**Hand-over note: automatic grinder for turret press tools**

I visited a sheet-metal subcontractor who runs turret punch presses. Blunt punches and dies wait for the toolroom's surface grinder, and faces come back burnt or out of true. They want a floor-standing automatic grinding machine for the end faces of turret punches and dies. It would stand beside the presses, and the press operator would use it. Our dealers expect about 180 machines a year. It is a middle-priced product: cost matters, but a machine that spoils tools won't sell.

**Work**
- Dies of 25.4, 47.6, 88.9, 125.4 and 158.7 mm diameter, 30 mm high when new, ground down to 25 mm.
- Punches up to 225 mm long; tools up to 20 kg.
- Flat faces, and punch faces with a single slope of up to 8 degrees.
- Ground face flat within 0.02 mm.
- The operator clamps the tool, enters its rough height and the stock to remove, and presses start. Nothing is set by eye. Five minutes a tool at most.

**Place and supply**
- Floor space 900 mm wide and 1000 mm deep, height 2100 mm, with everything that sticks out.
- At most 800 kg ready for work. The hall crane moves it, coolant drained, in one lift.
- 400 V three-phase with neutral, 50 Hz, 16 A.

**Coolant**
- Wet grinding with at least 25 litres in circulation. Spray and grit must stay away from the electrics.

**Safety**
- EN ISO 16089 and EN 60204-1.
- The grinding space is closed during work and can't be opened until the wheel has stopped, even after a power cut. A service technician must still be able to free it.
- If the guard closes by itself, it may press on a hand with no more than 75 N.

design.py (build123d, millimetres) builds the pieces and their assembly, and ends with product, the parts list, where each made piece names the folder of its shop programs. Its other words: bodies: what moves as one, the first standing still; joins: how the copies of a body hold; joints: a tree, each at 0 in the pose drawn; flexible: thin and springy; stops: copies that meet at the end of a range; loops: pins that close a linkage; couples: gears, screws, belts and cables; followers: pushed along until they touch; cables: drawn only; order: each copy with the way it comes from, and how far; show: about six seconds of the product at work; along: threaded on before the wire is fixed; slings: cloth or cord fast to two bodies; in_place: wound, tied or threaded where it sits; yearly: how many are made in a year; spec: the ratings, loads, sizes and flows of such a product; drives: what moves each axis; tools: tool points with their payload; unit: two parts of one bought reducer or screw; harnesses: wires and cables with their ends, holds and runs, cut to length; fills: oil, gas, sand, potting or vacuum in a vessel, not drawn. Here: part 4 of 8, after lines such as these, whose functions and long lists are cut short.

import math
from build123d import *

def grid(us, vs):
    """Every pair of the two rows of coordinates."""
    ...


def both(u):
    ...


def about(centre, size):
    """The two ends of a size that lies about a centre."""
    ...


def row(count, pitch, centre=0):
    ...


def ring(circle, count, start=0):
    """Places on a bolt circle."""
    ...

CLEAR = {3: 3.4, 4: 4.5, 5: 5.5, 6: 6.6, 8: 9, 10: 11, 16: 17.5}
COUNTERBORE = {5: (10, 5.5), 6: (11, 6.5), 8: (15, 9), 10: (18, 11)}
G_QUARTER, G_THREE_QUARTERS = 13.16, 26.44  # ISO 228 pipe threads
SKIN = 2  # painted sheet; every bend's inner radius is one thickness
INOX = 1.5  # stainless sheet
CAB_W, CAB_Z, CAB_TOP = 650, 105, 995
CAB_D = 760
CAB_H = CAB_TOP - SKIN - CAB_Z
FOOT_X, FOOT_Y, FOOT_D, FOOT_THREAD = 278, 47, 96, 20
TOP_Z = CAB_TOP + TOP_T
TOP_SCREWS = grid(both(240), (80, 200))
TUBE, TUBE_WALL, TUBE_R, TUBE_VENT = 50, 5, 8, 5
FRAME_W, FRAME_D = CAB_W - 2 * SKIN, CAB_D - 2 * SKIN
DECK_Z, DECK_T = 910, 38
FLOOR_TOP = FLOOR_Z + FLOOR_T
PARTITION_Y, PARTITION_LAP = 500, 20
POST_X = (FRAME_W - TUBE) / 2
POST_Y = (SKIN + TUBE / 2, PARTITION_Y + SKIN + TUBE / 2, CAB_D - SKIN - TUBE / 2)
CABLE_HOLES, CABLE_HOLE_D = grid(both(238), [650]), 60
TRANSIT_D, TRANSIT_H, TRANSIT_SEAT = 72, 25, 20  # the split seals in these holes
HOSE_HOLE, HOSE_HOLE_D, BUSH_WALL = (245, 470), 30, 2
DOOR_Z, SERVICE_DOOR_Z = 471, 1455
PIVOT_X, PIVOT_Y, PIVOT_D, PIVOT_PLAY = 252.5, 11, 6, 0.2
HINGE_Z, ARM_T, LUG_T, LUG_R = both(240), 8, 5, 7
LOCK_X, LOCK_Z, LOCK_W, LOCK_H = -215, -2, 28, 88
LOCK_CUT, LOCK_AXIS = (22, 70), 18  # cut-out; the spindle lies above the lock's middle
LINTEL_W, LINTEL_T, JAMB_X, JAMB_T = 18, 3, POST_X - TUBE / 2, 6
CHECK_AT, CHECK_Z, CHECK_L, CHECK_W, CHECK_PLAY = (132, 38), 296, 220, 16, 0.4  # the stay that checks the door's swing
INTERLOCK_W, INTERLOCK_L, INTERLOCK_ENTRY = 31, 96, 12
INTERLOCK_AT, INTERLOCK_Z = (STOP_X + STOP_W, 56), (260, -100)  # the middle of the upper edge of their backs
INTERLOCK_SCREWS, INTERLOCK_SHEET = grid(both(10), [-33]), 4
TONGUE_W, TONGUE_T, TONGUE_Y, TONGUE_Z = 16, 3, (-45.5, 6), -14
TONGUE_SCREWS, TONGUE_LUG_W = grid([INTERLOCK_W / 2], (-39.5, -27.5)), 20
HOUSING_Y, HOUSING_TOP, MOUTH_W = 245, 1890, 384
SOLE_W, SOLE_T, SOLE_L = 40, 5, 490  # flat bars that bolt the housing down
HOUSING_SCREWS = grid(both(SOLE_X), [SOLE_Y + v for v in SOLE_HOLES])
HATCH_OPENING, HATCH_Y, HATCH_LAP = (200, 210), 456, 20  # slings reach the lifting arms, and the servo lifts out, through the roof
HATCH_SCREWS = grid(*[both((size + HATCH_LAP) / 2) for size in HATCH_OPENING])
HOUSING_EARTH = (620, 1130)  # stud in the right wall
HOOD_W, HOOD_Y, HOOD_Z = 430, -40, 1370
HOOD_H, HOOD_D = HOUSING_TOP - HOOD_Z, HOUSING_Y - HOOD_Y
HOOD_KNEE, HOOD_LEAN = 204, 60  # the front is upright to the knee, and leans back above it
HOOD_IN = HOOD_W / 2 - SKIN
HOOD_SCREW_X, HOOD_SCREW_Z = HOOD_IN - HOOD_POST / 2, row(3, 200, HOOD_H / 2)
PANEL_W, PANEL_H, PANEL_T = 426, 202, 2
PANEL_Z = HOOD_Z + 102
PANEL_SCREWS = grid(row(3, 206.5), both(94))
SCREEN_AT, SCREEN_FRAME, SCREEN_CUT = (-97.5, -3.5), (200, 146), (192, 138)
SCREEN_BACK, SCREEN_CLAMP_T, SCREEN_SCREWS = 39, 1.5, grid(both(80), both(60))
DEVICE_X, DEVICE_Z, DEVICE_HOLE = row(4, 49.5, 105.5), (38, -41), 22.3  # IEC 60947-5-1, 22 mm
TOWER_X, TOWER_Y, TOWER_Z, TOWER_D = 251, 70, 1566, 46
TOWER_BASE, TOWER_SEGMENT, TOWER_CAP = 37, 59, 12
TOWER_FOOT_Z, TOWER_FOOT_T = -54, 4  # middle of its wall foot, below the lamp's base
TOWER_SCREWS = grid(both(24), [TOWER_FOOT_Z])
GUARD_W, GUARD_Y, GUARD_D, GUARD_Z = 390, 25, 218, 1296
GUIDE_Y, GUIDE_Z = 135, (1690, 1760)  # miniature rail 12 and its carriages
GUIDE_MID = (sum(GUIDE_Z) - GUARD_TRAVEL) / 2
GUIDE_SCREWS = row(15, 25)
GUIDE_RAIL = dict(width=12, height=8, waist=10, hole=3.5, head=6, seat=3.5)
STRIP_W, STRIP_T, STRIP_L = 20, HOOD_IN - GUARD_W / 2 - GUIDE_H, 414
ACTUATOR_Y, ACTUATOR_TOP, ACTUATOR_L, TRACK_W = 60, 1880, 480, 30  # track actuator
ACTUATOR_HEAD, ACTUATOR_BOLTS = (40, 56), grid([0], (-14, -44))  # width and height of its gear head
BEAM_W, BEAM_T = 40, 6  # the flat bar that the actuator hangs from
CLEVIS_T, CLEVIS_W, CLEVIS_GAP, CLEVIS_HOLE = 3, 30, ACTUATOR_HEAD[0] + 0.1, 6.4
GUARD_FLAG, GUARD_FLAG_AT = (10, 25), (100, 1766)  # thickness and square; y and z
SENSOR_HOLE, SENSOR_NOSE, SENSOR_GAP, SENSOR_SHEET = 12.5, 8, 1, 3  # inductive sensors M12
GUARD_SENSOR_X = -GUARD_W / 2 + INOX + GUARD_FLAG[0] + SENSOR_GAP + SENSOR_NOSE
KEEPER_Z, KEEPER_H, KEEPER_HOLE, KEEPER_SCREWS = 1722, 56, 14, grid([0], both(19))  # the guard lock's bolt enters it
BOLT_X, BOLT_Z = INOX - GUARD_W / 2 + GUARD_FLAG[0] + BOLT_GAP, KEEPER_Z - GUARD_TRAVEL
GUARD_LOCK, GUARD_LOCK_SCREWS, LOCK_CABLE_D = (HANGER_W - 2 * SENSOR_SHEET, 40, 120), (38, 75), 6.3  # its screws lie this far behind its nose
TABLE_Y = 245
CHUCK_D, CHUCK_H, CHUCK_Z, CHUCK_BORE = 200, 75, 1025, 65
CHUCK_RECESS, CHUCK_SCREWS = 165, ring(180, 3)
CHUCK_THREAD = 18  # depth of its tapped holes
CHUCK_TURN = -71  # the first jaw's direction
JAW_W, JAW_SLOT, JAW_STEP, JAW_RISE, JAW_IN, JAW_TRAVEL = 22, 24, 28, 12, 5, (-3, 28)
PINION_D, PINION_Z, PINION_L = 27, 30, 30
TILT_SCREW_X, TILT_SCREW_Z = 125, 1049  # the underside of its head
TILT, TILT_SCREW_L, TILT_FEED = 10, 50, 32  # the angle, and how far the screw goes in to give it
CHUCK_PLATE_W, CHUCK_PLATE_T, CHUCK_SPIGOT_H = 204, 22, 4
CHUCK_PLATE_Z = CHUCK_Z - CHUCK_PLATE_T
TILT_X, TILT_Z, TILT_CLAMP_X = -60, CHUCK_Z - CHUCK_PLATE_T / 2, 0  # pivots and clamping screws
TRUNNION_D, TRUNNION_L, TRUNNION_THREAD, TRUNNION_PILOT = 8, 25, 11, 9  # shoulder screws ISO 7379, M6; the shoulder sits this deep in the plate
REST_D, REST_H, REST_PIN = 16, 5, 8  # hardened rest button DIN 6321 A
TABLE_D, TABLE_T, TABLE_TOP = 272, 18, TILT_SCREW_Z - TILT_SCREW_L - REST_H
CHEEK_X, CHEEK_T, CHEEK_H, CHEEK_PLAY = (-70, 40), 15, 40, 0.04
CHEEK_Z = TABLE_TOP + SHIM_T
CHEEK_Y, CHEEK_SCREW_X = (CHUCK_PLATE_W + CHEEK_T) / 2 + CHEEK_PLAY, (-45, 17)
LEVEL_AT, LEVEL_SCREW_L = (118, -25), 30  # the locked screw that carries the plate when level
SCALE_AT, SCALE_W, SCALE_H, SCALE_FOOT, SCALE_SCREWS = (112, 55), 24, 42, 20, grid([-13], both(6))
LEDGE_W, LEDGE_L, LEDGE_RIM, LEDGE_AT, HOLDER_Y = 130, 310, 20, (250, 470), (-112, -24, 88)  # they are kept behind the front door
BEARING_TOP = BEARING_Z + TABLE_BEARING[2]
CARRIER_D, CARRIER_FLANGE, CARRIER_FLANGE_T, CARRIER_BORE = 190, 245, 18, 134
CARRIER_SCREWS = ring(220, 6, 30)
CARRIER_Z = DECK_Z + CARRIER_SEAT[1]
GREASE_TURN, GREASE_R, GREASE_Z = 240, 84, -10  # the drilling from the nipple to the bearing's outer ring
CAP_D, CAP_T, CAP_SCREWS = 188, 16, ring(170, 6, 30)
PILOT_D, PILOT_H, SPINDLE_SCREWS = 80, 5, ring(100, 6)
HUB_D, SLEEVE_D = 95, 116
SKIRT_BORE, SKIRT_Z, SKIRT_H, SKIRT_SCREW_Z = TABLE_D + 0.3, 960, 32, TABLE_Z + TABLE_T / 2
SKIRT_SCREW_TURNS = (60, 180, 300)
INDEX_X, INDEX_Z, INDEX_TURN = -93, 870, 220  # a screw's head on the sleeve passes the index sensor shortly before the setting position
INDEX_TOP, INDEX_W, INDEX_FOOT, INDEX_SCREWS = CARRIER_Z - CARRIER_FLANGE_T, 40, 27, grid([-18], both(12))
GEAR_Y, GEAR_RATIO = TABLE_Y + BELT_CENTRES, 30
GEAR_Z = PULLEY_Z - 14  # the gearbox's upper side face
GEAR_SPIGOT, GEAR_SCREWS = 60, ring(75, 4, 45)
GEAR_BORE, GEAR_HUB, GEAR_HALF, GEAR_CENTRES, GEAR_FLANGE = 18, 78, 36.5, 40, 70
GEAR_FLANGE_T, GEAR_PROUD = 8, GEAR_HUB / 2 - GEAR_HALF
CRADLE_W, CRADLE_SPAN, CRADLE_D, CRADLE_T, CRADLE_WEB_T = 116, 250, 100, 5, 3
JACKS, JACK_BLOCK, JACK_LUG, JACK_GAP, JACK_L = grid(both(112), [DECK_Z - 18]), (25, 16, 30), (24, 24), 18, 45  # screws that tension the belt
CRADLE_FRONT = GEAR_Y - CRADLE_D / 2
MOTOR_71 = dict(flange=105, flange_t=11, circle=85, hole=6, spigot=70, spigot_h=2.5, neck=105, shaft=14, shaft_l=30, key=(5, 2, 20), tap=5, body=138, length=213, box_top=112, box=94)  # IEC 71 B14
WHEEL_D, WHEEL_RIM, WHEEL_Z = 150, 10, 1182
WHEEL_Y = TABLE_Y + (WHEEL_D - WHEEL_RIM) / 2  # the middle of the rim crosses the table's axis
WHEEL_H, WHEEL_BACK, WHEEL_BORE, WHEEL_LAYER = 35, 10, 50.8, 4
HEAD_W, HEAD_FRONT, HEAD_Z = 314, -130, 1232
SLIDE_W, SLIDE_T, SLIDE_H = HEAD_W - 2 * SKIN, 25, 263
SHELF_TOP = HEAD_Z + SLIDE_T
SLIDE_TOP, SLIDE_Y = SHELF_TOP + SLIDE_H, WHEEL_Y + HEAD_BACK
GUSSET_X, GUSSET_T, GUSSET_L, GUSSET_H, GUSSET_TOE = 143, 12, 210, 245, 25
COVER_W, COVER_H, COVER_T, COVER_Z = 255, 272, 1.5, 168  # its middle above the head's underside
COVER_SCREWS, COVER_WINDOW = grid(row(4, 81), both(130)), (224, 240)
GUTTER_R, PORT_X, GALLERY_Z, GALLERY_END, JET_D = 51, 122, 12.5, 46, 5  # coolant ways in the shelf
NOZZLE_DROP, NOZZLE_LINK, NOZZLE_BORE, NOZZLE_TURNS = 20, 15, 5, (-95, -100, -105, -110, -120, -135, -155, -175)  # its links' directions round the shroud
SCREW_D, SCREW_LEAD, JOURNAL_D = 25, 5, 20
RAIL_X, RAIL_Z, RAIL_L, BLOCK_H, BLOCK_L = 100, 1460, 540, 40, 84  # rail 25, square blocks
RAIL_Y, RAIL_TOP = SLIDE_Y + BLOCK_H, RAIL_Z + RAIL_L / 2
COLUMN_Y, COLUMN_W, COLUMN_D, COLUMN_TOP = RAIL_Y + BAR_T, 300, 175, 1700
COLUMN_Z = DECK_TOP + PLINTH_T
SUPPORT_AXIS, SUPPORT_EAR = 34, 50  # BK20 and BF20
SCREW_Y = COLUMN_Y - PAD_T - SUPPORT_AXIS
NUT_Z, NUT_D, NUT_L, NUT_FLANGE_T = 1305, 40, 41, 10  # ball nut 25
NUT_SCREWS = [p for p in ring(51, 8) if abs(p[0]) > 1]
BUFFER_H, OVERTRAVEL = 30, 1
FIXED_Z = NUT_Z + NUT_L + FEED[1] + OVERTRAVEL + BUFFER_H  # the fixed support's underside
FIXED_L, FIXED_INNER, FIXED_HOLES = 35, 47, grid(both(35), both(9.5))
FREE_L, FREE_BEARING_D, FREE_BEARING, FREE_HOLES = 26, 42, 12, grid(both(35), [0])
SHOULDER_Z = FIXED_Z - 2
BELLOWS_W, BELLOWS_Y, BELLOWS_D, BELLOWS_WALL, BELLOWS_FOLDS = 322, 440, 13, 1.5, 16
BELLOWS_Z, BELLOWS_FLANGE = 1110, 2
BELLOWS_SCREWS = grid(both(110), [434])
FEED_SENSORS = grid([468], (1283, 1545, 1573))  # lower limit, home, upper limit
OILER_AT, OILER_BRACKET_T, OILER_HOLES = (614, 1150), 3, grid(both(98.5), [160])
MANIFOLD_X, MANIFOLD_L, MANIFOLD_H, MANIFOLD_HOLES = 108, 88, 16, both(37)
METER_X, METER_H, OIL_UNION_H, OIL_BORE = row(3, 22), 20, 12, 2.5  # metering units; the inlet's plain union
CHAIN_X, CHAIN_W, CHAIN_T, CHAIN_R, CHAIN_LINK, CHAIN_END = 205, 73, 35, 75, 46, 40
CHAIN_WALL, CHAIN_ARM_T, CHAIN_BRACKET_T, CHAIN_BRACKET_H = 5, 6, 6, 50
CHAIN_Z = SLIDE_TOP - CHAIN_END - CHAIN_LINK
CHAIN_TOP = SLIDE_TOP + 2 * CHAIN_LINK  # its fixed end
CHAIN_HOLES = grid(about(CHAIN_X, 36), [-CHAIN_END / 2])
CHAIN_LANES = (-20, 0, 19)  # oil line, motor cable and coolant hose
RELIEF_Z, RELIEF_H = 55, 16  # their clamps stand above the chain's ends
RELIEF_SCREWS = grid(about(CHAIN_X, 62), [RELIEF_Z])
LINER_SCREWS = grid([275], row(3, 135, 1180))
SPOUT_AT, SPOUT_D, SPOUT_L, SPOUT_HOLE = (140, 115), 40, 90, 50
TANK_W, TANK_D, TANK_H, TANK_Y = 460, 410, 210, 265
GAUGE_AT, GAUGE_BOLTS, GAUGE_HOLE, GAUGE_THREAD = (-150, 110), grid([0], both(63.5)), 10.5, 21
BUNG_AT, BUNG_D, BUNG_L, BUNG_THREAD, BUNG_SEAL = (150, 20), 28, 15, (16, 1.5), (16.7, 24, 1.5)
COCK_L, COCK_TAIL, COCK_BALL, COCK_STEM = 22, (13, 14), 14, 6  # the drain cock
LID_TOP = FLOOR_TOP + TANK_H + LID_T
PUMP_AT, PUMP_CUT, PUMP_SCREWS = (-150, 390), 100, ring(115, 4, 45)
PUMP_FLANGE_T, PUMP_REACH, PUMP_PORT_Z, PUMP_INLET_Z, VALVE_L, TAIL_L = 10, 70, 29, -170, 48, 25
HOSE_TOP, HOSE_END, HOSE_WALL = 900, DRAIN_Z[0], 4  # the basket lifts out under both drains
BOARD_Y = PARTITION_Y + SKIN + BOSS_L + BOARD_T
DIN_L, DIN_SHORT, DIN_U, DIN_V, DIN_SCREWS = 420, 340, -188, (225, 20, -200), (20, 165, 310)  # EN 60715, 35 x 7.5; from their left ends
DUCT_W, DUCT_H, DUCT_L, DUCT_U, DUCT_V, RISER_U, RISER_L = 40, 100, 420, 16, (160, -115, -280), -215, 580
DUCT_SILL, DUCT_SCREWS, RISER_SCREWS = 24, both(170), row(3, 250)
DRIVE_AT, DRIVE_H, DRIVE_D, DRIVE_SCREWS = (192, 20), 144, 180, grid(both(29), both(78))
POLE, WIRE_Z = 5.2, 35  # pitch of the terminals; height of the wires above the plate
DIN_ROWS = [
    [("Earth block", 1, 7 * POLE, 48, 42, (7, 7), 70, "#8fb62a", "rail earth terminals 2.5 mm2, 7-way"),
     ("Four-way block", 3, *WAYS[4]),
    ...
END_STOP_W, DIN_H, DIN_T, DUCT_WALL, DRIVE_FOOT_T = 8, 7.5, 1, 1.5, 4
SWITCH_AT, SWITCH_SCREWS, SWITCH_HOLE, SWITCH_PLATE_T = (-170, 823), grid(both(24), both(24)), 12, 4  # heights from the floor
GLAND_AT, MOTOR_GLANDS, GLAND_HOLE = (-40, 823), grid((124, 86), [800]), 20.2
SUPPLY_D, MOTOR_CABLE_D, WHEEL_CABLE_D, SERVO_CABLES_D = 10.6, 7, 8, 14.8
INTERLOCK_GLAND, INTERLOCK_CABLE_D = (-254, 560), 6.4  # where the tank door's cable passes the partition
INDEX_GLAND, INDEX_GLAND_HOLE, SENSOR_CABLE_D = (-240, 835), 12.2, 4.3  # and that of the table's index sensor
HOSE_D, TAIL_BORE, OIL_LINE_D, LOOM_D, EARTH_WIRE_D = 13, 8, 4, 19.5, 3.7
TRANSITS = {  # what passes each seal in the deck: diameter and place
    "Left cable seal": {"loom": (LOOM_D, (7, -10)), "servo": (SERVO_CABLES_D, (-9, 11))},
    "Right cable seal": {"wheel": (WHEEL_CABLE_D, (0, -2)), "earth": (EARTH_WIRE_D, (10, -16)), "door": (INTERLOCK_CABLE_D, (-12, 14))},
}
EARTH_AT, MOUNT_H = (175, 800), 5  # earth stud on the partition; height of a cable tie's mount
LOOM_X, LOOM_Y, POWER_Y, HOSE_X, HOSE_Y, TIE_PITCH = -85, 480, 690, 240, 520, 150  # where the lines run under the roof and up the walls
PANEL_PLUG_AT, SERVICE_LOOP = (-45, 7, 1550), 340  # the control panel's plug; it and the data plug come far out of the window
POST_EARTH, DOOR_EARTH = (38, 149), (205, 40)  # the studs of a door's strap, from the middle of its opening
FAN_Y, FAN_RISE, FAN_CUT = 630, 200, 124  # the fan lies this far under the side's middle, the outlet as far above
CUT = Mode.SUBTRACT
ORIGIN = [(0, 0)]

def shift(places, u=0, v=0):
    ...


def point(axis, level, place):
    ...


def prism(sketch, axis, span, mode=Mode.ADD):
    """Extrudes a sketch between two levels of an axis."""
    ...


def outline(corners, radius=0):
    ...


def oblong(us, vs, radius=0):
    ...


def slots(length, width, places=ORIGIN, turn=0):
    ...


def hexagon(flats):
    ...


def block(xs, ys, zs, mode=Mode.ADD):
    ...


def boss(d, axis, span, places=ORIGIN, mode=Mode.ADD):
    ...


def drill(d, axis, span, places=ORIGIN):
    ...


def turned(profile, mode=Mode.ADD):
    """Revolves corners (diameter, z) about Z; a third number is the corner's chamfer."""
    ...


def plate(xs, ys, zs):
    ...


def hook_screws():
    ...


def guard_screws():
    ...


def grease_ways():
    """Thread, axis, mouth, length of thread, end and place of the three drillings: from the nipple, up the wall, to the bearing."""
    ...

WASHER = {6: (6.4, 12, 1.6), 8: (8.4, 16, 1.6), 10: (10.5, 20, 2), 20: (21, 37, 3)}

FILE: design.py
def make_ball_nut():
    with BuildPart() as part:
        boss(62, "Z", (-NUT_FLANGE_T, 0))
        block(both(31), both(24), (-NUT_FLANGE_T, 0), Mode.INTERSECT)
        boss(NUT_D - 0.02, "Z", (0, NUT_L))
        drill(SCREW_D + 0.1, "Z", (-NUT_FLANGE_T, NUT_L))
        drill(CLEAR[6], "Z", (-NUT_FLANGE_T, 0), NUT_SCREWS)
    return part.part


def support_block(span, holes):
    """Its foot looks toward +y."""
    block(both(44), (SUPPORT_AXIS - SUPPORT_EAR, SUPPORT_AXIS), span)
    block(both(26), (-26, SUPPORT_AXIS), span)
    drill(CLEAR[8], "Y", (SUPPORT_AXIS - SUPPORT_EAR, SUPPORT_AXIS), shift(holes, 0, sum(span) / 2))


def make_fixed_support():
    with BuildPart() as support:
        support_block((0, FIXED_L), FIXED_HOLES)
        prism(oblong(both(26), both(26), 4), "Z", (FIXED_L, FIXED_L + 8))
        drill(31.1, "Z", (0, FIXED_L + 8))
        drill(36.1, "Z", (5.95, FIXED_L + 0.05))
    return support.part


def make_fixed_bearing():
    """Inner rings and collars, from the screw's shoulder."""
    low = FIXED_Z - SHOULDER_Z
    with BuildPart() as rings:
        boss(31, "Z", (0, FIXED_INNER))
        boss(36, "Z", (low + 6, low + FIXED_L))
        drill(JOURNAL_D, "Z", (0, FIXED_INNER))
    return rings.part


def make_free_support():
    with BuildPart() as support:
        support_block(both(FREE_L / 2), FREE_HOLES)
        drill(SCREW_D + 2, "Z", both(FREE_L / 2))
        drill(FREE_BEARING_D + 0.06, "Z", (-FREE_L / 2, FREE_BEARING / 2 + 2))
    return support.part


def make_buffer():
    with BuildPart() as buffer:
        turned([(33, 0), (NUT_D, 0), (NUT_D, BUFFER_H - 3), (NUT_D - 3, BUFFER_H), (SCREW_D + 2, BUFFER_H), (SCREW_D + 2, 3), (33, 3)])
    return buffer.part


def make_bellows():
    """From the front of its folds, on the apron. It runs between the liners, and closes the chamber's back."""
    height = HEAD_Z - BELLOWS_Z
    holes = shift(BELLOWS_SCREWS, 0, -BELLOWS_Y)
    levels = row(2 * BELLOWS_FOLDS + 1, (height / 2 - BELLOWS_FLANGE) / BELLOWS_FOLDS, height / 2)
    front = [(0 if k % 2 else BELLOWS_D - BELLOWS_WALL, z) for k, z in enumerate(levels)]
    with BuildPart() as bellows:
        prism(outline(front + shift(front[::-1], BELLOWS_WALL)), "X", both(BELLOWS_W / 2))
        for flange in ((0, BELLOWS_FLANGE), (height - BELLOWS_FLANGE, height)):
            block(both(BELLOWS_W / 2), (holes[0][1] - 6, BELLOWS_D), flange)
            drill(CLEAR[4], "Z", flange, holes)
    return bellows.part


def chain_band(thickness):
    """Side view of the hanging loop, about the middle of its bend."""
    with BuildSketch(mode=Mode.PRIVATE) as band:
        Circle(CHAIN_R + thickness / 2)
        Circle(CHAIN_R - thickness / 2, mode=CUT)
        add(oblong(both(2 * CHAIN_R), (0, 2 * CHAIN_R)), mode=CUT)
        for y, top in zip(both(CHAIN_R), (SLIDE_TOP, CHAIN_TOP)):
            add(oblong(about(y, thickness), (0, top - CHAIN_Z)))
    return band.sketch


def make_drag_chain():
    room = CHAIN_W - 16
    with BuildPart() as chain:
        prism(chain_band(CHAIN_T), "X", both(CHAIN_W / 2))
        prism(chain_band(CHAIN_T - 2 * CHAIN_WALL), "X", both(room / 2), CUT)
        for y, top in zip(both(CHAIN_R), (SLIDE_TOP - CHAIN_Z, CHAIN_TOP - CHAIN_Z)):
            block(both(room / 2), (0, y), (top - CHAIN_END, top), CUT)
            for z in range(CHAIN_LINK // 2, top - CHAIN_END, CHAIN_LINK):  # gaps between the cross bars
                block(both(room / 2), about(y, CHAIN_T), about(z, CHAIN_LINK / 2), CUT)
        with Locations(Plane.YZ.location), PolarLocations(CHAIN_R, 5, 198, 180):
            Box(CHAIN_T + 4, CHAIN_LINK / 2, room, mode=CUT)
        for side, top in zip((-1, 1), (SLIDE_TOP, CHAIN_TOP)):
            drill(CLEAR[6], "Y", (0, 2 * side * CHAIN_R), shift(CHAIN_HOLES, -CHAIN_X, top - CHAIN_Z))
    return chain.part


# ======== Bought: chuck and wheel


def jaw_section(play=0):
    """Across a jaw, with the grooves that the chuck's ribs run in."""
    wide, low = JAW_W / 2 + play, CHUCK_H - JAW_SLOT - play
    ribs = (CHUCK_H - 16 + play, CHUCK_H - 8 - play)
    half = [(wide, low), (wide, ribs[0]), (wide - 5, ribs[0]), (wide - 5, ribs[1]), (wide, ribs[1]), (wide, CHUCK_H + 3 * JAW_RISE)]
    return outline(half + [(-y, z) for y, z in half[::-1]])

def make_chuck():
    rim = CHUCK_D / 2
    with BuildPart() as slot:
        prism(jaw_section(0.05), "X", (0, rim))
    with BuildPart() as chuck:
        turned([(CHUCK_BORE, CHUCK_SPIGOT_H + 1), (CHUCK_RECESS, CHUCK_SPIGOT_H + 1), (CHUCK_RECESS, 0, 0.8), (CHUCK_D, 0), (CHUCK_D, CHUCK_H - 1.5), (CHUCK_D - 3, CHUCK_H), (CHUCK_BORE, CHUCK_H)])
        with PolarLocations(0, 3):
            add(slot.part, mode=CUT)
        with PolarLocations(0, 3, 60):
            drill(PINION_D, "X", (rim - PINION_L, rim), [(0, PINION_Z)])
        drill(10, "Z", (0, CHUCK_THREAD), CHUCK_SCREWS)
    return chuck.part


def make_jaw():
    with BuildPart() as jaw:
        prism(jaw_section(), "X", (JAW_IN, JAW_IN + 3 * JAW_STEP))
        for step in (1, 2):
            grip, seat = JAW_IN + step * JAW_STEP, CHUCK_H + step * JAW_RISE
            block((0, grip), both(JAW_W), (seat, 2 * CHUCK_H), CUT)
            for z in row(2, JAW_RISE / 3, seat + JAW_RISE / 2):  # serrations
                block(about(grip, 2), both(JAW_W), about(z, 1.2), CUT)
        for side in (-1, 1):  # the nose
            prism(outline([(JAW_IN, side * 2), (JAW_IN + 6, side * 12), (JAW_IN, side * 12)]), "Z", (0, 2 * CHUCK_H), CUT)
    return jaw.part


def make_chuck_pinion():
    end = CHUCK_D / 2 - 2
    with BuildPart() as pinion:
        boss(PINION_D, "X", (CHUCK_D / 2 - PINION_L, end), [(0, PINION_Z)])
        block((end - 14, end), both(5.5), about(PINION_Z, 11), CUT)  # for the key
    return pinion.part


def make_wheel():
    """The undercut gutter in its back catches the coolant, and eight holes at the gutter's outer wall lead it into the cup."""
    inside, floor, gutter = WHEEL_D - 2 * WHEEL_RIM, WHEEL_H - WHEEL_BACK, about(2 * GUTTER_R, 20)
    with BuildPart() as wheel:
        turned([(inside, WHEEL_LAYER), (WHEEL_D, WHEEL_LAYER), (WHEEL_D, 2 * WHEEL_LAYER), (124, WHEEL_H), (gutter[1], WHEEL_H), (gutter[1] + JET_D + 1, WHEEL_H - 4), (gutter[0], WHEEL_H - 4), (gutter[0], WHEEL_H),
                (WHEEL_BORE, WHEEL_H, 0.8), (WHEEL_BORE, floor), (gutter[1], floor)])
        drill(JET_D, "Z", (WHEEL_LAYER, WHEEL_H - 4), ring(gutter[1], 8))
    return wheel.part


# ======== Bought: coolant and oil


def make_pump():
    """From the underside of its flange; the outlet points to +x."""
    with BuildPart() as pump:
        turned([(0, PUMP_INLET_Z), (96, PUMP_INLET_Z), (96, -135), (50, -125), (50, 0), (130, 0), (130, PUMP_FLANGE_T), (80, PUMP_FLANGE_T), (80, 50), (110, 55), (110, 160), (95, 170), (0, 170)])
        boss(36, "X", (0, PUMP_REACH), [(0, PUMP_PORT_Z)])
        prism(oblong(both(35), (75, 145), 6), "Y", (-90, 0))  # terminal box
        drill(G_THREE_QUARTERS, "X", (PUMP_REACH - 16, PUMP_REACH), [(0, PUMP_PORT_Z)])
        drill(18, "X", (0, PUMP_REACH), [(0, PUMP_PORT_Z)])
        drill(24, "Z", (PUMP_INLET_Z, PUMP_PORT_Z + 12))
        drill(G_THREE_QUARTERS, "Z", (PUMP_INLET_Z, PUMP_INLET_Z + 16))
        drill(CLEAR[6], "Z", (0, PUMP_FLANGE_T), PUMP_SCREWS)
    return pump.part


def make_strainer():
    """It screws into the pump's inlet, and draws through its side, above the settled fines."""
    with BuildPart() as strainer:
        turned([(0, -26), (56, -26), (56, 0), (G_THREE_QUARTERS, 0), (G_THREE_QUARTERS, 12), (20, 12), (20, -3), (54, -3), (54, -25), (0, -25)])
        with Locations((0, 0, -13)), PolarLocations(27.5, 30):
            Box(4, 2, 16, mode=CUT)
    return strainer.part


def make_valve():
    """It lies along z from the pump's port, with its stem toward +y and a hose tail at the end."""
    with BuildPart() as valve:
        prism(hexagon(32), "Z", (0, VALVE_L))
        boss(G_THREE_QUARTERS, "Z", (-12, 0))
        boss(HOSE_D + 4, "Z", (VALVE_L, VALVE_L + TAIL_L))
        drill(TAIL_BORE, "Z", (-12, VALVE_L + TAIL_L))
        drill(20.06, "Y", both(11.03), [(0, VALVE_L / 2)])
        drill(9.06, "Y", (0, 16), [(0, VALVE_L / 2)])
    return valve.part


def make_valve_lever():
    with BuildPart() as lever:
        boss(20, "Y", both(11), [(0, VALVE_L / 2)])
        boss(9, "Y", (0, 22), [(0, VALVE_L / 2)])
        prism(slots(80, 16, [(0, VALVE_L / 2 + 32)], 90), "Y", (22, 26))
        drill(TAIL_BORE, "Z", (0, VALVE_L))
    return lever.part


def make_hose_tail():
    with BuildPart() as tail:
        boss(G_QUARTER, "Z", (-8, 0))
        prism(hexagon(17), "Z", (0, 8))
        boss(HOSE_D + 3, "Z", (8, TAIL_L))
        drill(TAIL_BORE, "Z", (-8, TAIL_L))
    return tail.part


def make_nozzle():
    """A jointed hose on a swivel elbow. It lies above the grinding plane, and its last link aims at the rim where that crosses the table's axis."""
    aim, joints = Vector(-PORT_X, -WHEEL_D / 2, WHEEL_Z - HEAD_Z), [Vector(0, 0, -NOZZLE_DROP)]
    for turn in NOZZLE_TURNS:
        joints.append(joints[-1] + Vector(NOZZLE_LINK, 0).rotate(Axis.Z, turn))
    links = [Plane(start, z_dir=toward - start).location for start, toward in zip(joints, [*joints[1:], aim])]
    with BuildPart() as link:
        Sphere(7.5)
        Cone(6.5, 4, NOZZLE_LINK, align=(Align.CENTER, Align.CENTER, Align.MIN))
    with BuildPart() as nozzle:
        boss(G_QUARTER, "Z", (0, 8))
        prism(hexagon(17), "Z", (-8, 0))
        boss(11, "Z", (-NOZZLE_DROP, -8))
        with Locations(*links):
            add(link.part)
            Sphere(4, mode=CUT)
            drill(NOZZLE_BORE, "Z", (0, NOZZLE_LINK))
        drill(NOZZLE_BORE, "Z", (-NOZZLE_DROP, 8))
    return nozzle.part


def make_hose_clip():
    bore = SPOUT_D + 2 * HOSE_WALL
    with BuildPart() as clip:
        boss(bore + 1.6, "Z", (0, 12))
        boss(10, "X", both(11), [(-bore / 2 - 5, 6)])
        drill(bore, "Z", (0, 12))
    return clip.part


def make_level_gauge():
    """Its two hollow bolts let the coolant into the sight tube."""
    with BuildPart() as gauge:
        prism(oblong(both(17.5), both(79.5), 6), "Z", (0, 22))
        chamfer(gauge.edges().group_by(Axis.Z)[-1], 2)
        prism(slots(96, 14, turn=90), "Z", (18, 22), CUT)  # window
        boss(10, "Z", (-GAUGE_THREAD, 0), GAUGE_BOLTS)
        drill(4, "Z", (-GAUGE_THREAD, 12), GAUGE_BOLTS)
        drill(8, "Y", both(68), [(0, 11)])
        for place in GAUGE_BOLTS:
            prism(Pos(*place) * hexagon(17), "Z", (22, 27))
    return gauge.part


def make_drain_cock():
    """From its seal, with the stem toward +y and a tail for a loose hose."""
    ball, tip = [(0, COCK_L / 2)], COCK_L + COCK_TAIL[1]
    with BuildPart() as cock:
        turned([(0, -12), (BUNG_THREAD[0], -12, 1), (BUNG_THREAD[0], 0), (COCK_TAIL[0], 0), (COCK_TAIL[0], tip, 1), (0, tip)])
        prism(hexagon(22), "Z", (0, COCK_L))
        drill(TAIL_BORE, "Z", (-12, tip))
        drill(COCK_BALL + 0.06, "Y", both(COCK_BALL / 2 + 0.03), ball)
        drill(COCK_STEM + 0.06, "Y", (0, 11), ball)
    return cock.part


def make_drain_cock_handle():
    """Shut."""
    ball = [(0, COCK_L / 2)]
    with BuildPart() as handle:
        boss(COCK_BALL, "Y", both(COCK_BALL / 2), ball)
        boss(COCK_STEM, "Y", (0, 16), ball)
        prism(slots(32, 8, ball), "Y", (16, 26))
        drill(TAIL_BORE, "X", both(COCK_BALL / 2), ball)
    return handle.part


def make_hose_bush():
    """A flanged sleeve that keeps the hose off the edges of its hole in the deck."""
    hole, bore = HOSE_HOLE_D, HOSE_HOLE_D - 2 * BUSH_WALL
    with BuildPart() as sleeve:
        turned([(bore, -DECK_T - 1, 1), (hole + 0.4, -DECK_T - 1, 0.5), (hole + 0.4, 0), (hole + 8, 0), (hole + 8, 3, 1), (bore, 3, 2)])
    return sleeve.part


def cable_seal(name):
    """A split rubber plug that closes round the cables; its head stands above what runs over the deck."""
    plug = CABLE_HOLE_D + 0.4
    with BuildPart() as seal:
        turned([(0, -TRANSIT_SEAT), (plug, -TRANSIT_SEAT, 1), (plug, 0), (TRANSIT_D, 0), (TRANSIT_D, TRANSIT_H, 6), (0, TRANSIT_H)])
        for d, place in TRANSITS[name].values():
            drill(d, "Z", (-TRANSIT_SEAT, TRANSIT_H), [place])
    return seal.part


def make_lubricator():
    with BuildPart() as pump:
        prism(oblong(both(107.5), (135, 185), 4), "Z", (0, OILER_BRACKET_T))
        prism(oblong(both(85), (OILER_BRACKET_T, 125), 8), "Y", (130, 235))
        prism(oblong(both(82), (8, 120), 10), "Y", (0, 130))  # oil tank
        boss(40, "Y", (235, 250), [(-50, 70)])  # filler cap
        drill(CLEAR[6], "Z", (0, OILER_BRACKET_T), OILER_HOLES)
    return pump.part


def oil_manifold(meters, inlets=()):
    """A gallery inside feeds the metering units. An inlet is an open union on top, without a check valve."""
    with BuildPart() as manifold:
        block(both(MANIFOLD_L / 2), both(9), (0, MANIFOLD_H))
        boss(10, "Z", (MANIFOLD_H, MANIFOLD_H + METER_H), grid(meters, [0]))
        for x in inlets:
            prism(Pos(x, 0) * hexagon(10), "Z", (MANIFOLD_H, MANIFOLD_H + OIL_UNION_H))
            drill(OIL_BORE, "Z", (6, MANIFOLD_H + OIL_UNION_H), [(x, 0)])
        drill(CLEAR[5], "Z", (0, MANIFOLD_H), grid(MANIFOLD_HOLES, [0]))
    return manifold.part


# ======== Bought: electrical room


def din_rail(length):
    half = [(13.5, 0), (13.5, DIN_H - DIN_T), (17.5, DIN_H - DIN_T), (17.5, DIN_H), (13.5 - DIN_T, DIN_H), (13.5 - DIN_T, DIN_T)]
    with BuildPart() as rail:
        prism(outline(half + [(-y, z) for y, z in half[::-1]]), "X", (0, length))
        drill(CLEAR[4], "Z", (0, DIN_T), grid(DIN_SCREWS, [0]))
    return rail.part


def terminal_pitch(width, count):
    """On a narrow device the terminals lie behind each other, and have no pitch across it."""
    return round(min(width / count, 9), 1) if width >= 5 * count else 0


def rail_device(width, height, depth, poles=(), lever=False):
    """From the mounting plate: its lips take the rail, and the terminals' screws are sunk in the two shoulders."""
    xs, shoulder, top = both(width / 2), DIN_H + 0.7 * depth, DIN_H + depth
    with BuildPart() as device:
        block(xs, both(height / 2), (2, shoulder))
        block(xs, both(0.27 * height), (2, top))
        block(xs, both(16), (2, DIN_H), CUT)
        block(xs, both(17.55), (DIN_H - DIN_T - 0.05, DIN_H), CUT)
        for side, count in zip((1, -1), poles):
            pitch = terminal_pitch(width, count)
            drill(3.6, "Z", (shoulder - 3, shoulder), grid(row(count, pitch) if pitch else row(int(width / POLE), POLE), [side * (height / 2 - 6)]))
        if lever:
            block(both(width / 2 - 3), both(9), (top - 4, top), CUT)
            prism(outline([(-3, top - 4), (5, top - 4), (9, top + 7), (5, top + 8)]), "X", both(width / 2 - 4))
    return device.part


def duct(length, holes, below, above, room=12):
    """Slotted wiring duct along x; its fingers are broken out where wires pass its two walls."""
    wall = (DUCT_W - DUCT_WALL) / 2
    fingers = [(x, y) for y, wires in ((-wall, below), (wall, above)) for x in row(length // 14, 14) if all(abs(x - u) > room for u in wires)]
    with BuildPart() as part:
        block(both(length / 2), both(DUCT_W / 2), (0, DUCT_SILL))
        block(both(length / 2), both(DUCT_W / 2 - DUCT_WALL), (DUCT_WALL, DUCT_SILL), CUT)
        with Locations(*fingers):
            Box(8, DUCT_WALL, DUCT_H - DUCT_WALL, align=(Align.CENTER, Align.CENTER, Align.MIN))
        drill(CLEAR[4], "Z", (0, DUCT_WALL), grid(holes, [0]))
    return part.part


def rail_row(devices):
    """Names and middles of the devices that stand side by side on a rail, between two end stops."""
    stop = [("End stop", END_STOP_W)]
    u, found = DIN_U, []
    for name, width in stop + [(name, width) for name, count, width, *_ in devices for _ in range(count)] + stop:
        found.append((name, u + width / 2))
        u += width
    return found


def row_duct(level):
    """The duct under a row of devices."""
    wires = [[u - DUCT_U for _, u in rail_row(devices)[1:-1]] for devices in DIN_ROWS] + [[]]
    wires[1].append(DRIVE_AT[0] - DUCT_U)
    return duct(DUCT_L, DUCT_SCREWS, wires[level + 1], wires[level])


def duct_cover(length):
    return plate(both(length / 2), both(DUCT_W / 2), (DUCT_H - DUCT_WALL, DUCT_H))


def make_servo_drive():
    with BuildPart() as drive:
        block(both(35), both(84), (0, DRIVE_FOOT_T))
        block(both(35), both(DRIVE_H / 2), (0, DRIVE_D))
        for x in row(3, 7, 22):  # heat sink
            block(about(x, 4), both(DRIVE_H / 2), (15, 150), CUT)
        drill(CLEAR[4], "Z", (0, DRIVE_FOOT_T), DRIVE_SCREWS)
    return drive.part


def make_main_switch():
    with BuildPart() as switch:
        prism(oblong(both(29), both(29), 3), "Z", (-SKIN - 50, -SKIN))
        drill(4, "Z", (-SKIN - 9, -SKIN), SWITCH_SCREWS)
        drill(8.1, "Z", (-30, -SKIN))
    return switch.part


def make_switch_plate():
    with BuildPart() as part:
        prism(oblong(both(32), both(32), 4), "Z", (0, SWITCH_PLATE_T))
        drill(CLEAR[4], "Z", (0, SWITCH_PLATE_T), SWITCH_SCREWS)
        drill(8.1, "Z", (0, SWITCH_PLATE_T))
    return part.part


def make_switch_handle():
    with BuildPart() as handle:
        boss(8, "Z", (-30, 10))
        boss(46, "Z", (SWITCH_PLATE_T + 0.1, 12))
        prism(slots(52, 12, turn=90), "Z", (10, 32))
        drill(7, "X", both(6), [(14, 22)])  # for a padlock
    return handle.part


def gland(cable):
    with BuildPart() as part:
        turned([(0, -9), (20, -9), (20, 22), (15, 27), (0, 27)])
        for span in ((0, 5), (10, 21)):
            prism(hexagon(24), "Z", span)
        drill(cable, "Z", (-9, 27))
        drill(14, "Z", (-9, 10))
    return part.part


def make_index_gland():
    with BuildPart() as part:
        turned([(0, -8), (12, -8), (12, 19), (9, 22), (0, 22)])
        for span in ((0, 4), (8, 18)):
            prism(hexagon(15), "Z", span)
        drill(SENSOR_CABLE_D, "Z", (-8, 22))
        drill(7, "Z", (-8, 8))
    return part.part


def make_tie_mount():
    """The bundle lies along y."""
    with BuildPart() as mount:
        block(both(14), both(14), (0, 1.5))
        block(both(4), both(6), (0, MOUNT_H))
        block(both(4), both(3), (1.5, MOUNT_H - 1.5), CUT)
    return mount.part


def make_strain_relief():
    span = both(RELIEF_H / 2)
    with BuildPart() as clamp:
        block(both(CHAIN_W / 2), both(CHAIN_T / 2), span)
        for d, x in zip((OIL_LINE_D, WHEEL_CABLE_D, HOSE_D), CHAIN_LANES):
            drill(d, "Z", span, [(x, 0)])
        drill(CLEAR[4], "Y", both(CHAIN_T / 2), shift(RELIEF_SCREWS, -CHAIN_X, -RELIEF_Z))
    return clamp.part


def make_earth_stud():
    with BuildPart() as stud:
        boss(12, "Z", (0, 3))
        boss(6, "Z", (0, 16))
    return stud.part


def louvre(depth):
    """A filter grille whose sleeve snaps into the cabinet's side."""
    sleeve = FAN_CUT / 2 - 0.1
    with BuildPart() as grille:
        prism(oblong(both(74), both(74), 5), "Z", (0, 12))
        chamfer(grille.edges().group_by(Axis.Z)[-1], 3)
        block(both(sleeve), both(sleeve), (-depth, 0))
        for side in (-1, 1):
            prism(outline([(side * sleeve, -SKIN), (side * (sleeve + 0.7), -SKIN), (side * sleeve, -SKIN - 6)]), "Y", both(12))
        block(both(sleeve - 1.5), both(sleeve - 1.5), (-depth, 8), CUT)
        prism(slots(116, 6, grid([0], row(10, 12))), "Z", (8, 12), CUT)
    return grille.part


def make_air_filter():
    side = both(FAN_CUT / 2 - 1.6)
    return plate(side, side, (0, 8))


def make_fan():
    side = FAN_CUT / 2 - 1.6
    with BuildPart() as fan:
        block(both(side), both(side), (-60, -22))
        drill(114, "Z", (-60, -22))
        boss(50, "Z", (-60, -22))
        with Locations((0, 0, -41)), PolarLocations(41, 5):
            Box(35, 30, 1.5, rotation=(50, 0, 0))
    return fan.part


# ======== Where the copies lie

FACING = {"+X": ((0, 1, 0), (1, 0, 0)), "-X": ((0, -1, 0), (-1, 0, 0)), "+Y": ((-1, 0, 0), (0, 1, 0)),
          "-Y": ((1, 0, 0), (0, -1, 0)), "+Z": ((1, 0, 0), (0, 0, 1)), "-Z": ((1, 0, 0), (0, 0, -1))}


def on(facing, level, places=ORIGIN):
    """Places on a face; the piece's z points out of it, and on a wall its y points up."""
    return [Plane(point(facing[1], level, p), *FACING[facing]).location for p in places]


def outward(x, places):
    return on("-X", -x, places) + on("+X", x, places)


def sideways(y, places):
    return on("-Y", -y, places) + on("+Y", y, places)


def inward(x, places):
    return on("+X", -x, places) + on("-X", x, places)


def within(frames, *places):
    return [frame * place for frame in frames for place in places]


def mount(carrier, bundle, facing, along, *spot):
    """A cable tie's mount on a face, and the diameter of what it holds."""
    normal, course = (FACING[way][1] if isinstance(way, str) else way for way in (facing, along))
    return carrier, Plane(spot, Vector(course).cross(Vector(normal)), normal).location, bundle


def hood_front(bundle, along, x, z):
    """A mount inside the hood's leaning front."""
    up = Vector(0, HOOD_LEAN, HOOD_H - HOOD_KNEE).normalized()
    normal = Vector(0, up.Z, -up.Y)
    spot = Vector(x, HOOD_Y, HOOD_Z + HOOD_KNEE) + up * ((z - HOOD_Z - HOOD_KNEE) / up.Z) + normal * SKIN
    return mount("Hood-1", bundle, normal, along or up, *spot)


def numbered(name, *things):
    return {f"{name} {k}": thing for k, thing in enumerate(things, 1)}


HALF_TURN = Rot(0, 0, 180)
DOORS = [Pos(0, 0, DOOR_Z), Pos(0, CAB_D, DOOR_Z) * HALF_TURN, Pos(0, CAB_D, SERVICE_DOOR_Z) * HALF_TURN]
HINGES = within(DOORS, *[Pos(PIVOT_X, PIVOT_Y, z) for z in HINGE_Z])
LOCKS = within(DOORS, *on("-Y", 0, [(LOCK_X, LOCK_Z)]))
LEVERS = within(LOCKS, Pos(0, LOCK_AXIS))
CHECKS = within(DOORS, Pos(*CHECK_AT, CHECK_Z))
INTERLOCKS = [door * Pos(*INTERLOCK_AT, z) for door, z in zip(DOORS[::2], INTERLOCK_Z)]
TONGUES = within(INTERLOCKS, Pos(Z=TONGUE_Z - TONGUE_T / 2))
FEET = [(-FOOT_X, FOOT_Y), (FOOT_X, FOOT_Y), (FOOT_X, CAB_D - FOOT_Y), (-FOOT_X, CAB_D - FOOT_Y)]
PANEL = on("-Y", HOOD_Y - PANEL_T, [(0, PANEL_Z)])
SCREEN = within(PANEL, Pos(*SCREEN_AT))
RAPID_UP, SLOW_DOWN, RESET, LAMP, SELECTOR, KEY_SWITCH, START, STOP = within(PANEL, *on("+Z", 0, grid(DEVICE_X, DEVICE_Z)))
BUTTONS = [RAPID_UP, SLOW_DOWN, RESET, START]
TOWER = [Pos(TOWER_X, TOWER_Y, TOWER_Z + TOWER_BASE + k * TOWER_SEGMENT) for k in range(4)]
GUIDES = inward(HOOD_IN - STRIP_T, [(GUIDE_Y, GUIDE_MID)])
LUG_X = both((CLEVIS_GAP + CLEVIS_T) / 2)
CLEVIS_PINS = shift(ACTUATOR_BOLTS, ACTUATOR_Y, ACTUATOR_TOP)
BOLT = on("-X", BOLT_X, [(GUARD_FLAG_AT[0], BOLT_Z)])
KEEPER = on("+X", INOX - GUARD_W / 2, [(GUARD_FLAG_AT[0], KEEPER_Z)])
GUARD_LOCK_HOLES = shift(grid(GUARD_LOCK_SCREWS, [BOLT_Z]), BOLT_X)
SENSORS = on("+X", -COLUMN_W / 2, FEED_SENSORS) + on("-X", GUARD_SENSOR_X, [GUARD_FLAG_AT]) + on("+X", INDEX_X, [(TABLE_Y, INDEX_Z)])
TABLE = [Pos(0, TABLE_Y) * Rot(0, 0, CHUCK_TURN)]
CHUCK = within(TABLE, Pos(Z=CHUCK_Z))
JAWS = within(CHUCK, *PolarLocations(0, 3))
TRUNNIONS = within(TABLE, *sideways(CHUCK_PLATE_W / 2 - TRUNNION_PILOT, [(TILT_X, TILT_Z)]))
LEDGE = [Pos((FRAME_W - LEDGE_W) / 2, *LEDGE_AT)]
GEAR = [Pos(0, GEAR_Y)]
GREASE = [Pos(0, TABLE_Y, CARRIER_Z) * Rot(0, 0, GREASE_TURN) * on("+" + axis, face, [place])[0] for _, axis, face, *_, place in grease_ways()]
WORM = on("+X", -GEAR_FLANGE, [(GEAR_Y - GEAR_CENTRES, GEAR_Z - GEAR_HALF)])
COLUMN = [Pos(0, COLUMN_Y, COLUMN_Z)]
RAILS = on("-Y", RAIL_Y, grid(both(RAIL_X), [RAIL_Z]))
SCREW = [Pos(0, SCREW_Y)]
HATCH = [Pos(0, HATCH_Y)]
OILER = on("-X", -COLUMN_W / 2 - SENSOR_SHEET, [OILER_AT])
HEAD = [Pos(0, WHEEL_Y, HEAD_Z)]
WHEEL_MOTOR = [Pos(0, WHEEL_Y, SHELF_TOP) * Rot(0, 180, 0)]
MANIFOLD = on("+Z", SLIDE_TOP, grid(both(MANIFOLD_X), [SLIDE_Y - SLIDE_T / 2]))
PUMP = [Pos(*PUMP_AT, LID_TOP)]
GAUGE, BUNG = on("-Y", TANK_Y - TANK_D / 2, shift([GAUGE_AT, BUNG_AT], 0, FLOOR_TOP))
COCK = BUNG * Pos(Z=BUNG_L + BUNG_SEAL[2])
VALVE = within(PUMP, *on("+X", PUMP_REACH, [(0, PUMP_PORT_Z)]))
BOARD = on("+Y", BOARD_Y, [(0, DOOR_Z)])
DUCT_NAMES = ("Upper duct", "Middle duct", "Lower duct")
DUCTS = within(BOARD, *on("+Z", 0, grid([DUCT_U], DUCT_V)))
RISER = within(BOARD, Pos(RISER_U, 0) * Rot(0, 0, 90))
ON_RAILS = [(name, BOARD[0] * Pos(u, v)) for devices, v in zip(DIN_ROWS, DIN_V) for name, u in rail_row(devices)]
MAIN_SWITCH, GLAND = within([Pos(0, CAB_D) * HALF_TURN], *on("-Y", 0, [SWITCH_AT, GLAND_AT]))
SIDE_Z = CAB_Z + CAB_H / 2
INLET, OUTLET = on("-X", -CAB_W / 2, [(FAN_Y, SIDE_Z - FAN_RISE)]), on("+X", CAB_W / 2, [(FAN_Y, SIDE_Z + FAN_RISE)])
WALL_X, CEILING = FRAME_W / 2, HOUSING_TOP - SKIN
EARTH_STUDS = (on("+Y", PARTITION_Y + SKIN, [EARTH_AT]) + on("-X", WALL_X, [HOUSING_EARTH])
               + within(DOORS, *on("-X", JAMB_X, [POST_EARTH]), *on("+Y", SKIN, [DOOR_EARTH])))
TIES = {
    **numbered("rail", *[mount("Cross rail-3", bundle, "-Z", "+X", x, 536, DECK_Z - TUBE) for bundle, x in ((9, -30), (LOOM_D, -175))]),
    **numbered("wall", *[mount("Left housing side-1", bundle, "+X", "+Z", -WALL_X, LOOM_Y, z) for bundle, z in ((LOOM_D, 1200), (17.5, 1460), (15.5, 1770))]),
    **numbered("roof", mount("Housing roof-1", 15.5, "-Z", "+Y", LOOM_X, 300, CEILING), mount("Hood-1", 13, "-Z", "+Y", LOOM_X, 185, CEILING),
               mount("Hood beam-1", 12, "-Z", "+Y", LOOM_X, ACTUATOR_Y, CEILING - BEAM_T)),
    **numbered("front", hood_front(12, None, LOOM_X, 1780), hood_front(10, None, -20, 1650), *[hood_front(4.7, "+X", x, 1710) for x in (15, 150)]),
    **numbered("cheek", *[mount("Right hood cheek-1", 4.7, "-X", along, HOOD_IN, y, z) for along, y, z in (("+Y", 40, 1705), ("+Z", TOWER_Y, 1580))]),
    **numbered("hanger", *[mount("Sensor hanger-1", bundle, "+X", "+Z", GUARD_SENSOR_X + SENSOR_SHEET, GUARD_FLAG_AT[0], z) for bundle, z in ((9.2, 1835), (LOCK_CABLE_D, 1695), (LOCK_CABLE_D, 1555))]),
    "console": mount("Touch panel-1", 8, "+Y", "+Z", PANEL_PLUG_AT[0], HOOD_Y - PANEL_T + SCREEN_BACK, 1495),
    **numbered("servo", mount("Cabinet side-1", SERVO_CABLES_D, "+X", "+Z", -WALL_X, 660, 700),
               *[mount("Left housing side-1", SERVO_CABLES_D, "+X", "+Z", -WALL_X, POWER_Y, z) for z in (1120, *row(3, TIE_PITCH, 1645))],
               *[mount("Housing roof-1", SERVO_CABLES_D, "-Z", along, x, y, CEILING) for along, x, y in (("+X", -210, POWER_Y), ((1, -1, 0), -66, 665))]),
    **numbered("wheel", *[mount("Right housing side-1", WHEEL_CABLE_D, "-X", "+Z", WALL_X, POWER_Y, z) for z in row(4, TIE_PITCH, 1415)],
               mount("Slide plate-1", WHEEL_CABLE_D, "-Y", "+X", -20, SLIDE_Y - SLIDE_T, 1472), mount("Gusset-1", WHEEL_CABLE_D, "+X", (0, 4, 1), GUSSET_T / 2 - GUSSET_X, 385, 1456)),
    **numbered("hose", mount("Partition-1", HOSE_D, "-Y", "+X", 135, PARTITION_Y, 410),
               *[mount("Partition-1", HOSE_D, "-Y", "+Z", HOSE_X, PARTITION_Y, z) for z in row(3, TIE_PITCH, 640)],
               *[mount("Right housing side-1", HOSE_D, "-X", "+Z", WALL_X, HOSE_Y, z) for z in row(4, TIE_PITCH, 1415)]),
    **numbered("oil", mount("Column cap-1", OIL_LINE_D, "+Z", "+X", -110, 625, COLUMN_TOP),
               *[mount("Slide plate-1", OIL_LINE_D, "+Y", "+Z", x, SLIDE_Y, z) for x, z in [(-108, 1375), *grid(both(61), (1485, 1405))]]),
    "pump": mount("Partition-1", MOTOR_CABLE_D, "-Y", "+Z", MOTOR_GLANDS[0][0], PARTITION_Y, 675),
    **numbered("index", *[mount("Deck-1", SENSOR_CABLE_D, "-Z", "+Y", INDEX_GLAND[0], y, DECK_Z) for y in (320, 380)]),
    "fan": mount("Cabinet side-1", 6, "+X", "+Z", -WALL_X, 590, 620),
    **numbered("tank", *[mount("Cabinet side-1", INTERLOCK_CABLE_D, "+X", "+Y", -WALL_X, y, INTERLOCK_GLAND[1]) for y in row(3, 115, 250)]),
    **numbered("post", *[mount("Post-2", INTERLOCK_CABLE_D, "+Y", along, -POST_X, POST_Y[1] + TUBE / 2, z) for along, z in (("+Z", 630), ((1, 0, 1), 765))]),
    **numbered("service", *[mount("Cross rail-3", INTERLOCK_CABLE_D, "+Y", along, x, POST_Y[1] + TUBE / 2, DECK_Z - TUBE / 2) for along, x in zip(((1, 0, 1), "+X", "+X"), row(3, 120, -10))],
               mount("Door jamb-1", INTERLOCK_CABLE_D, "-X", "+Z", JAMB_X, 722, 1110)),
}

# The sheets that take clinch nuts, and the side from which these are pressed in
CLINCHED = {
    "Hood-1": ("+Y", on("+Y", HOOD_Y + SKIN, shift(PANEL_SCREWS, 0, PANEL_Z))),
    "Right hood cheek-1": ("-X", on("-X", HOOD_IN, shift(TOWER_SCREWS, TOWER_Y, TOWER_Z))),
    "Left housing side-1": ("-X", on("-X", -MOUTH_W / 2 - SKIN, LINER_SCREWS)),
    "Right housing side-1": ("+X", on("+X", MOUTH_W / 2 + SKIN, LINER_SCREWS)),
    "Head box-1": ("+Y", within(HEAD, *on("+Y", HEAD_FRONT + SKIN, shift(COVER_SCREWS, 0, COVER_Z)))),
    "Apron-1": ("-Z", on("-Z", BELLOWS_Z - SKIN, BELLOWS_SCREWS)),
    "Housing roof-1": ("-Z", within(HATCH, *on("-Z", CEILING, HATCH_SCREWS))),
}

# Name: standard, thread, length, places
SCREWS = {
    "Worktop screw": ("TAPPING", 4.2, 16, on("-Z", CAB_TOP - SKIN, TOP_SCREWS)),
    "Hook screw": ("TAPPING", 4.2, 16, on("-Z", CAB_TOP - SKIN, hook_screws())),
    "Interlock screw": ("ISO4762", 4, 35, within(INTERLOCKS, *on("+X", INTERLOCK_W, INTERLOCK_SCREWS))),
    "Tongue screw": ("ISO7380", 4, 8, within(TONGUES, *on("+Z", TONGUE_T, TONGUE_SCREWS))),

    "Housing screw": ("ISO4762", 8, 45, on("+Z", TOP_Z + SOLE_T, HOUSING_SCREWS)),
    "Hatch screw": ("ISO7380", 4, 8, within(HATCH, *on("+Z", HOUSING_TOP + COVER_T, HATCH_SCREWS))),
    "Hood screw": ("ISO4762", 6, 16, on("+Y", HOUSING_Y + SKIN, shift(grid(both(HOOD_SCREW_X), HOOD_SCREW_Z), 0, HOOD_Z))),
    "Panel screw": ("ISO7045", 4, 8, within(PANEL, *on("+Z", 0, PANEL_SCREWS))),
    "Screen clamp screw": ("ISO7045", 4, 8, within(SCREEN, *on("-Z", -SCREEN_BACK - SCREEN_CLAMP_T, SCREEN_SCREWS))),
    "Tower screw": ("ISO7045", 4, 8, on("+X", HOOD_W / 2 + TOWER_FOOT_T, shift(TOWER_SCREWS, TOWER_Y, TOWER_Z))),
    "Guard rail screw": ("ISO4762", 3, 8, within(GUIDES, *on("+Z", GUIDE_RAIL["seat"], grid([0], GUIDE_SCREWS[::2])))),
    "Guard screw": ("ISO7380", 3, 5, inward(GUARD_W / 2 - INOX, guard_screws())),
    "Clevis bolt": ("ISO4762", 6, 55, on("+X", CLEVIS_GAP / 2 + CLEVIS_T, CLEVIS_PINS)),
    "Guard lock screw": ("ISO4762", 6, 45, on("+Y", GUARD_FLAG_AT[0] + GUARD_LOCK[0] / 2, GUARD_LOCK_HOLES)),
    "Keeper screw": ("ISO7380", 5, 10, within(KEEPER, *on("-Z", -INOX, KEEPER_SCREWS))),
    "Carrier screw": ("ISO4762", 10, 35, on("-Z", CARRIER_Z - CARRIER_FLANGE_T, shift(CARRIER_SCREWS, 0, TABLE_Y))),
    "Seal cap screw": ("ISO4762", 6, 16, on("+Z", BEARING_TOP + CAP_T - COUNTERBORE[6][1], shift(CAP_SCREWS, 0, TABLE_Y))),
    "Table plate screw": ("ISO4762", 8, 20, within(TABLE, *on("+Z", TABLE_TOP - COUNTERBORE[8][1], SPINDLE_SCREWS))),
    "Cheek screw": ("ISO4762", 6, 50, within(TABLE, *on("+Z", CHEEK_Z + CHEEK_H - COUNTERBORE[6][1], grid(CHEEK_SCREW_X, both(CHEEK_Y))))),
    "Level screw": ("ISO4026", 8, LEVEL_SCREW_L, within(TABLE, Pos(*LEVEL_AT, TABLE_TOP + REST_H + LEVEL_SCREW_L))),
    "Index screw": ("ISO4762", 8, 10, within(TABLE, Rot(0, 0, INDEX_TURN) * on("+X", SLEEVE_D / 2, [(0, INDEX_Z)])[0])),
    "Index bracket screw": ("ISO4762", 5, 12, on("-Z", INDEX_TOP - SENSOR_SHEET, shift(INDEX_SCREWS, INDEX_X, TABLE_Y))),
    "Scale screw": ("ISO7380", 4, 8, within(TABLE, *on("+Z", TABLE_TOP + INOX, shift(SCALE_SCREWS, *SCALE_AT)))),
    "Tilt screw": ("ISO4762", 10, TILT_SCREW_L, within(TABLE, Pos(TILT_SCREW_X, 0, TILT_SCREW_Z))),
    "Tilt clamp screw": ("ISO4762", 8, 30, within(TABLE, *sideways(CHEEK_Y + CHEEK_T / 2 + WASHER[8][2], [(TILT_CLAMP_X, TILT_Z)]))),
    "Chuck screw": ("ISO4762", 10, 25, within(TABLE, *on("-Z", CHUCK_PLATE_Z + COUNTERBORE[10][1], CHUCK_SCREWS))),
    "Table skirt screw": ("ISO7380", 4, 8, within(within(TABLE, *[Rot(0, 0, a) for a in SKIRT_SCREW_TURNS]), *on("+X", SKIRT_BORE / 2 + INOX, [(0, SKIRT_SCREW_Z)]))),
    "Table motor screw": ("ISO4017", 6, 16, within(WORM, *on("+Z", GEAR_FLANGE_T, ring(MOTOR_71["circle"], 4, 45)))),
    "Gearbox screw": ("ISO7380", 6, 14, within(GEAR, *on("+Z", GEAR_Z + CRADLE_T, GEAR_SCREWS))),
    "Riser plug": ("ISO4026", 8, 6, [GREASE[1] * Pos(Z=-0.5)]),
    "Cross plug": ("ISO4026", 4, 5, [GREASE[2] * Pos(Z=-0.5)]),
    "Jack screw": ("ISO4017", 8, JACK_L, on("-Y", CRADLE_FRONT - JACK_L, JACKS)),
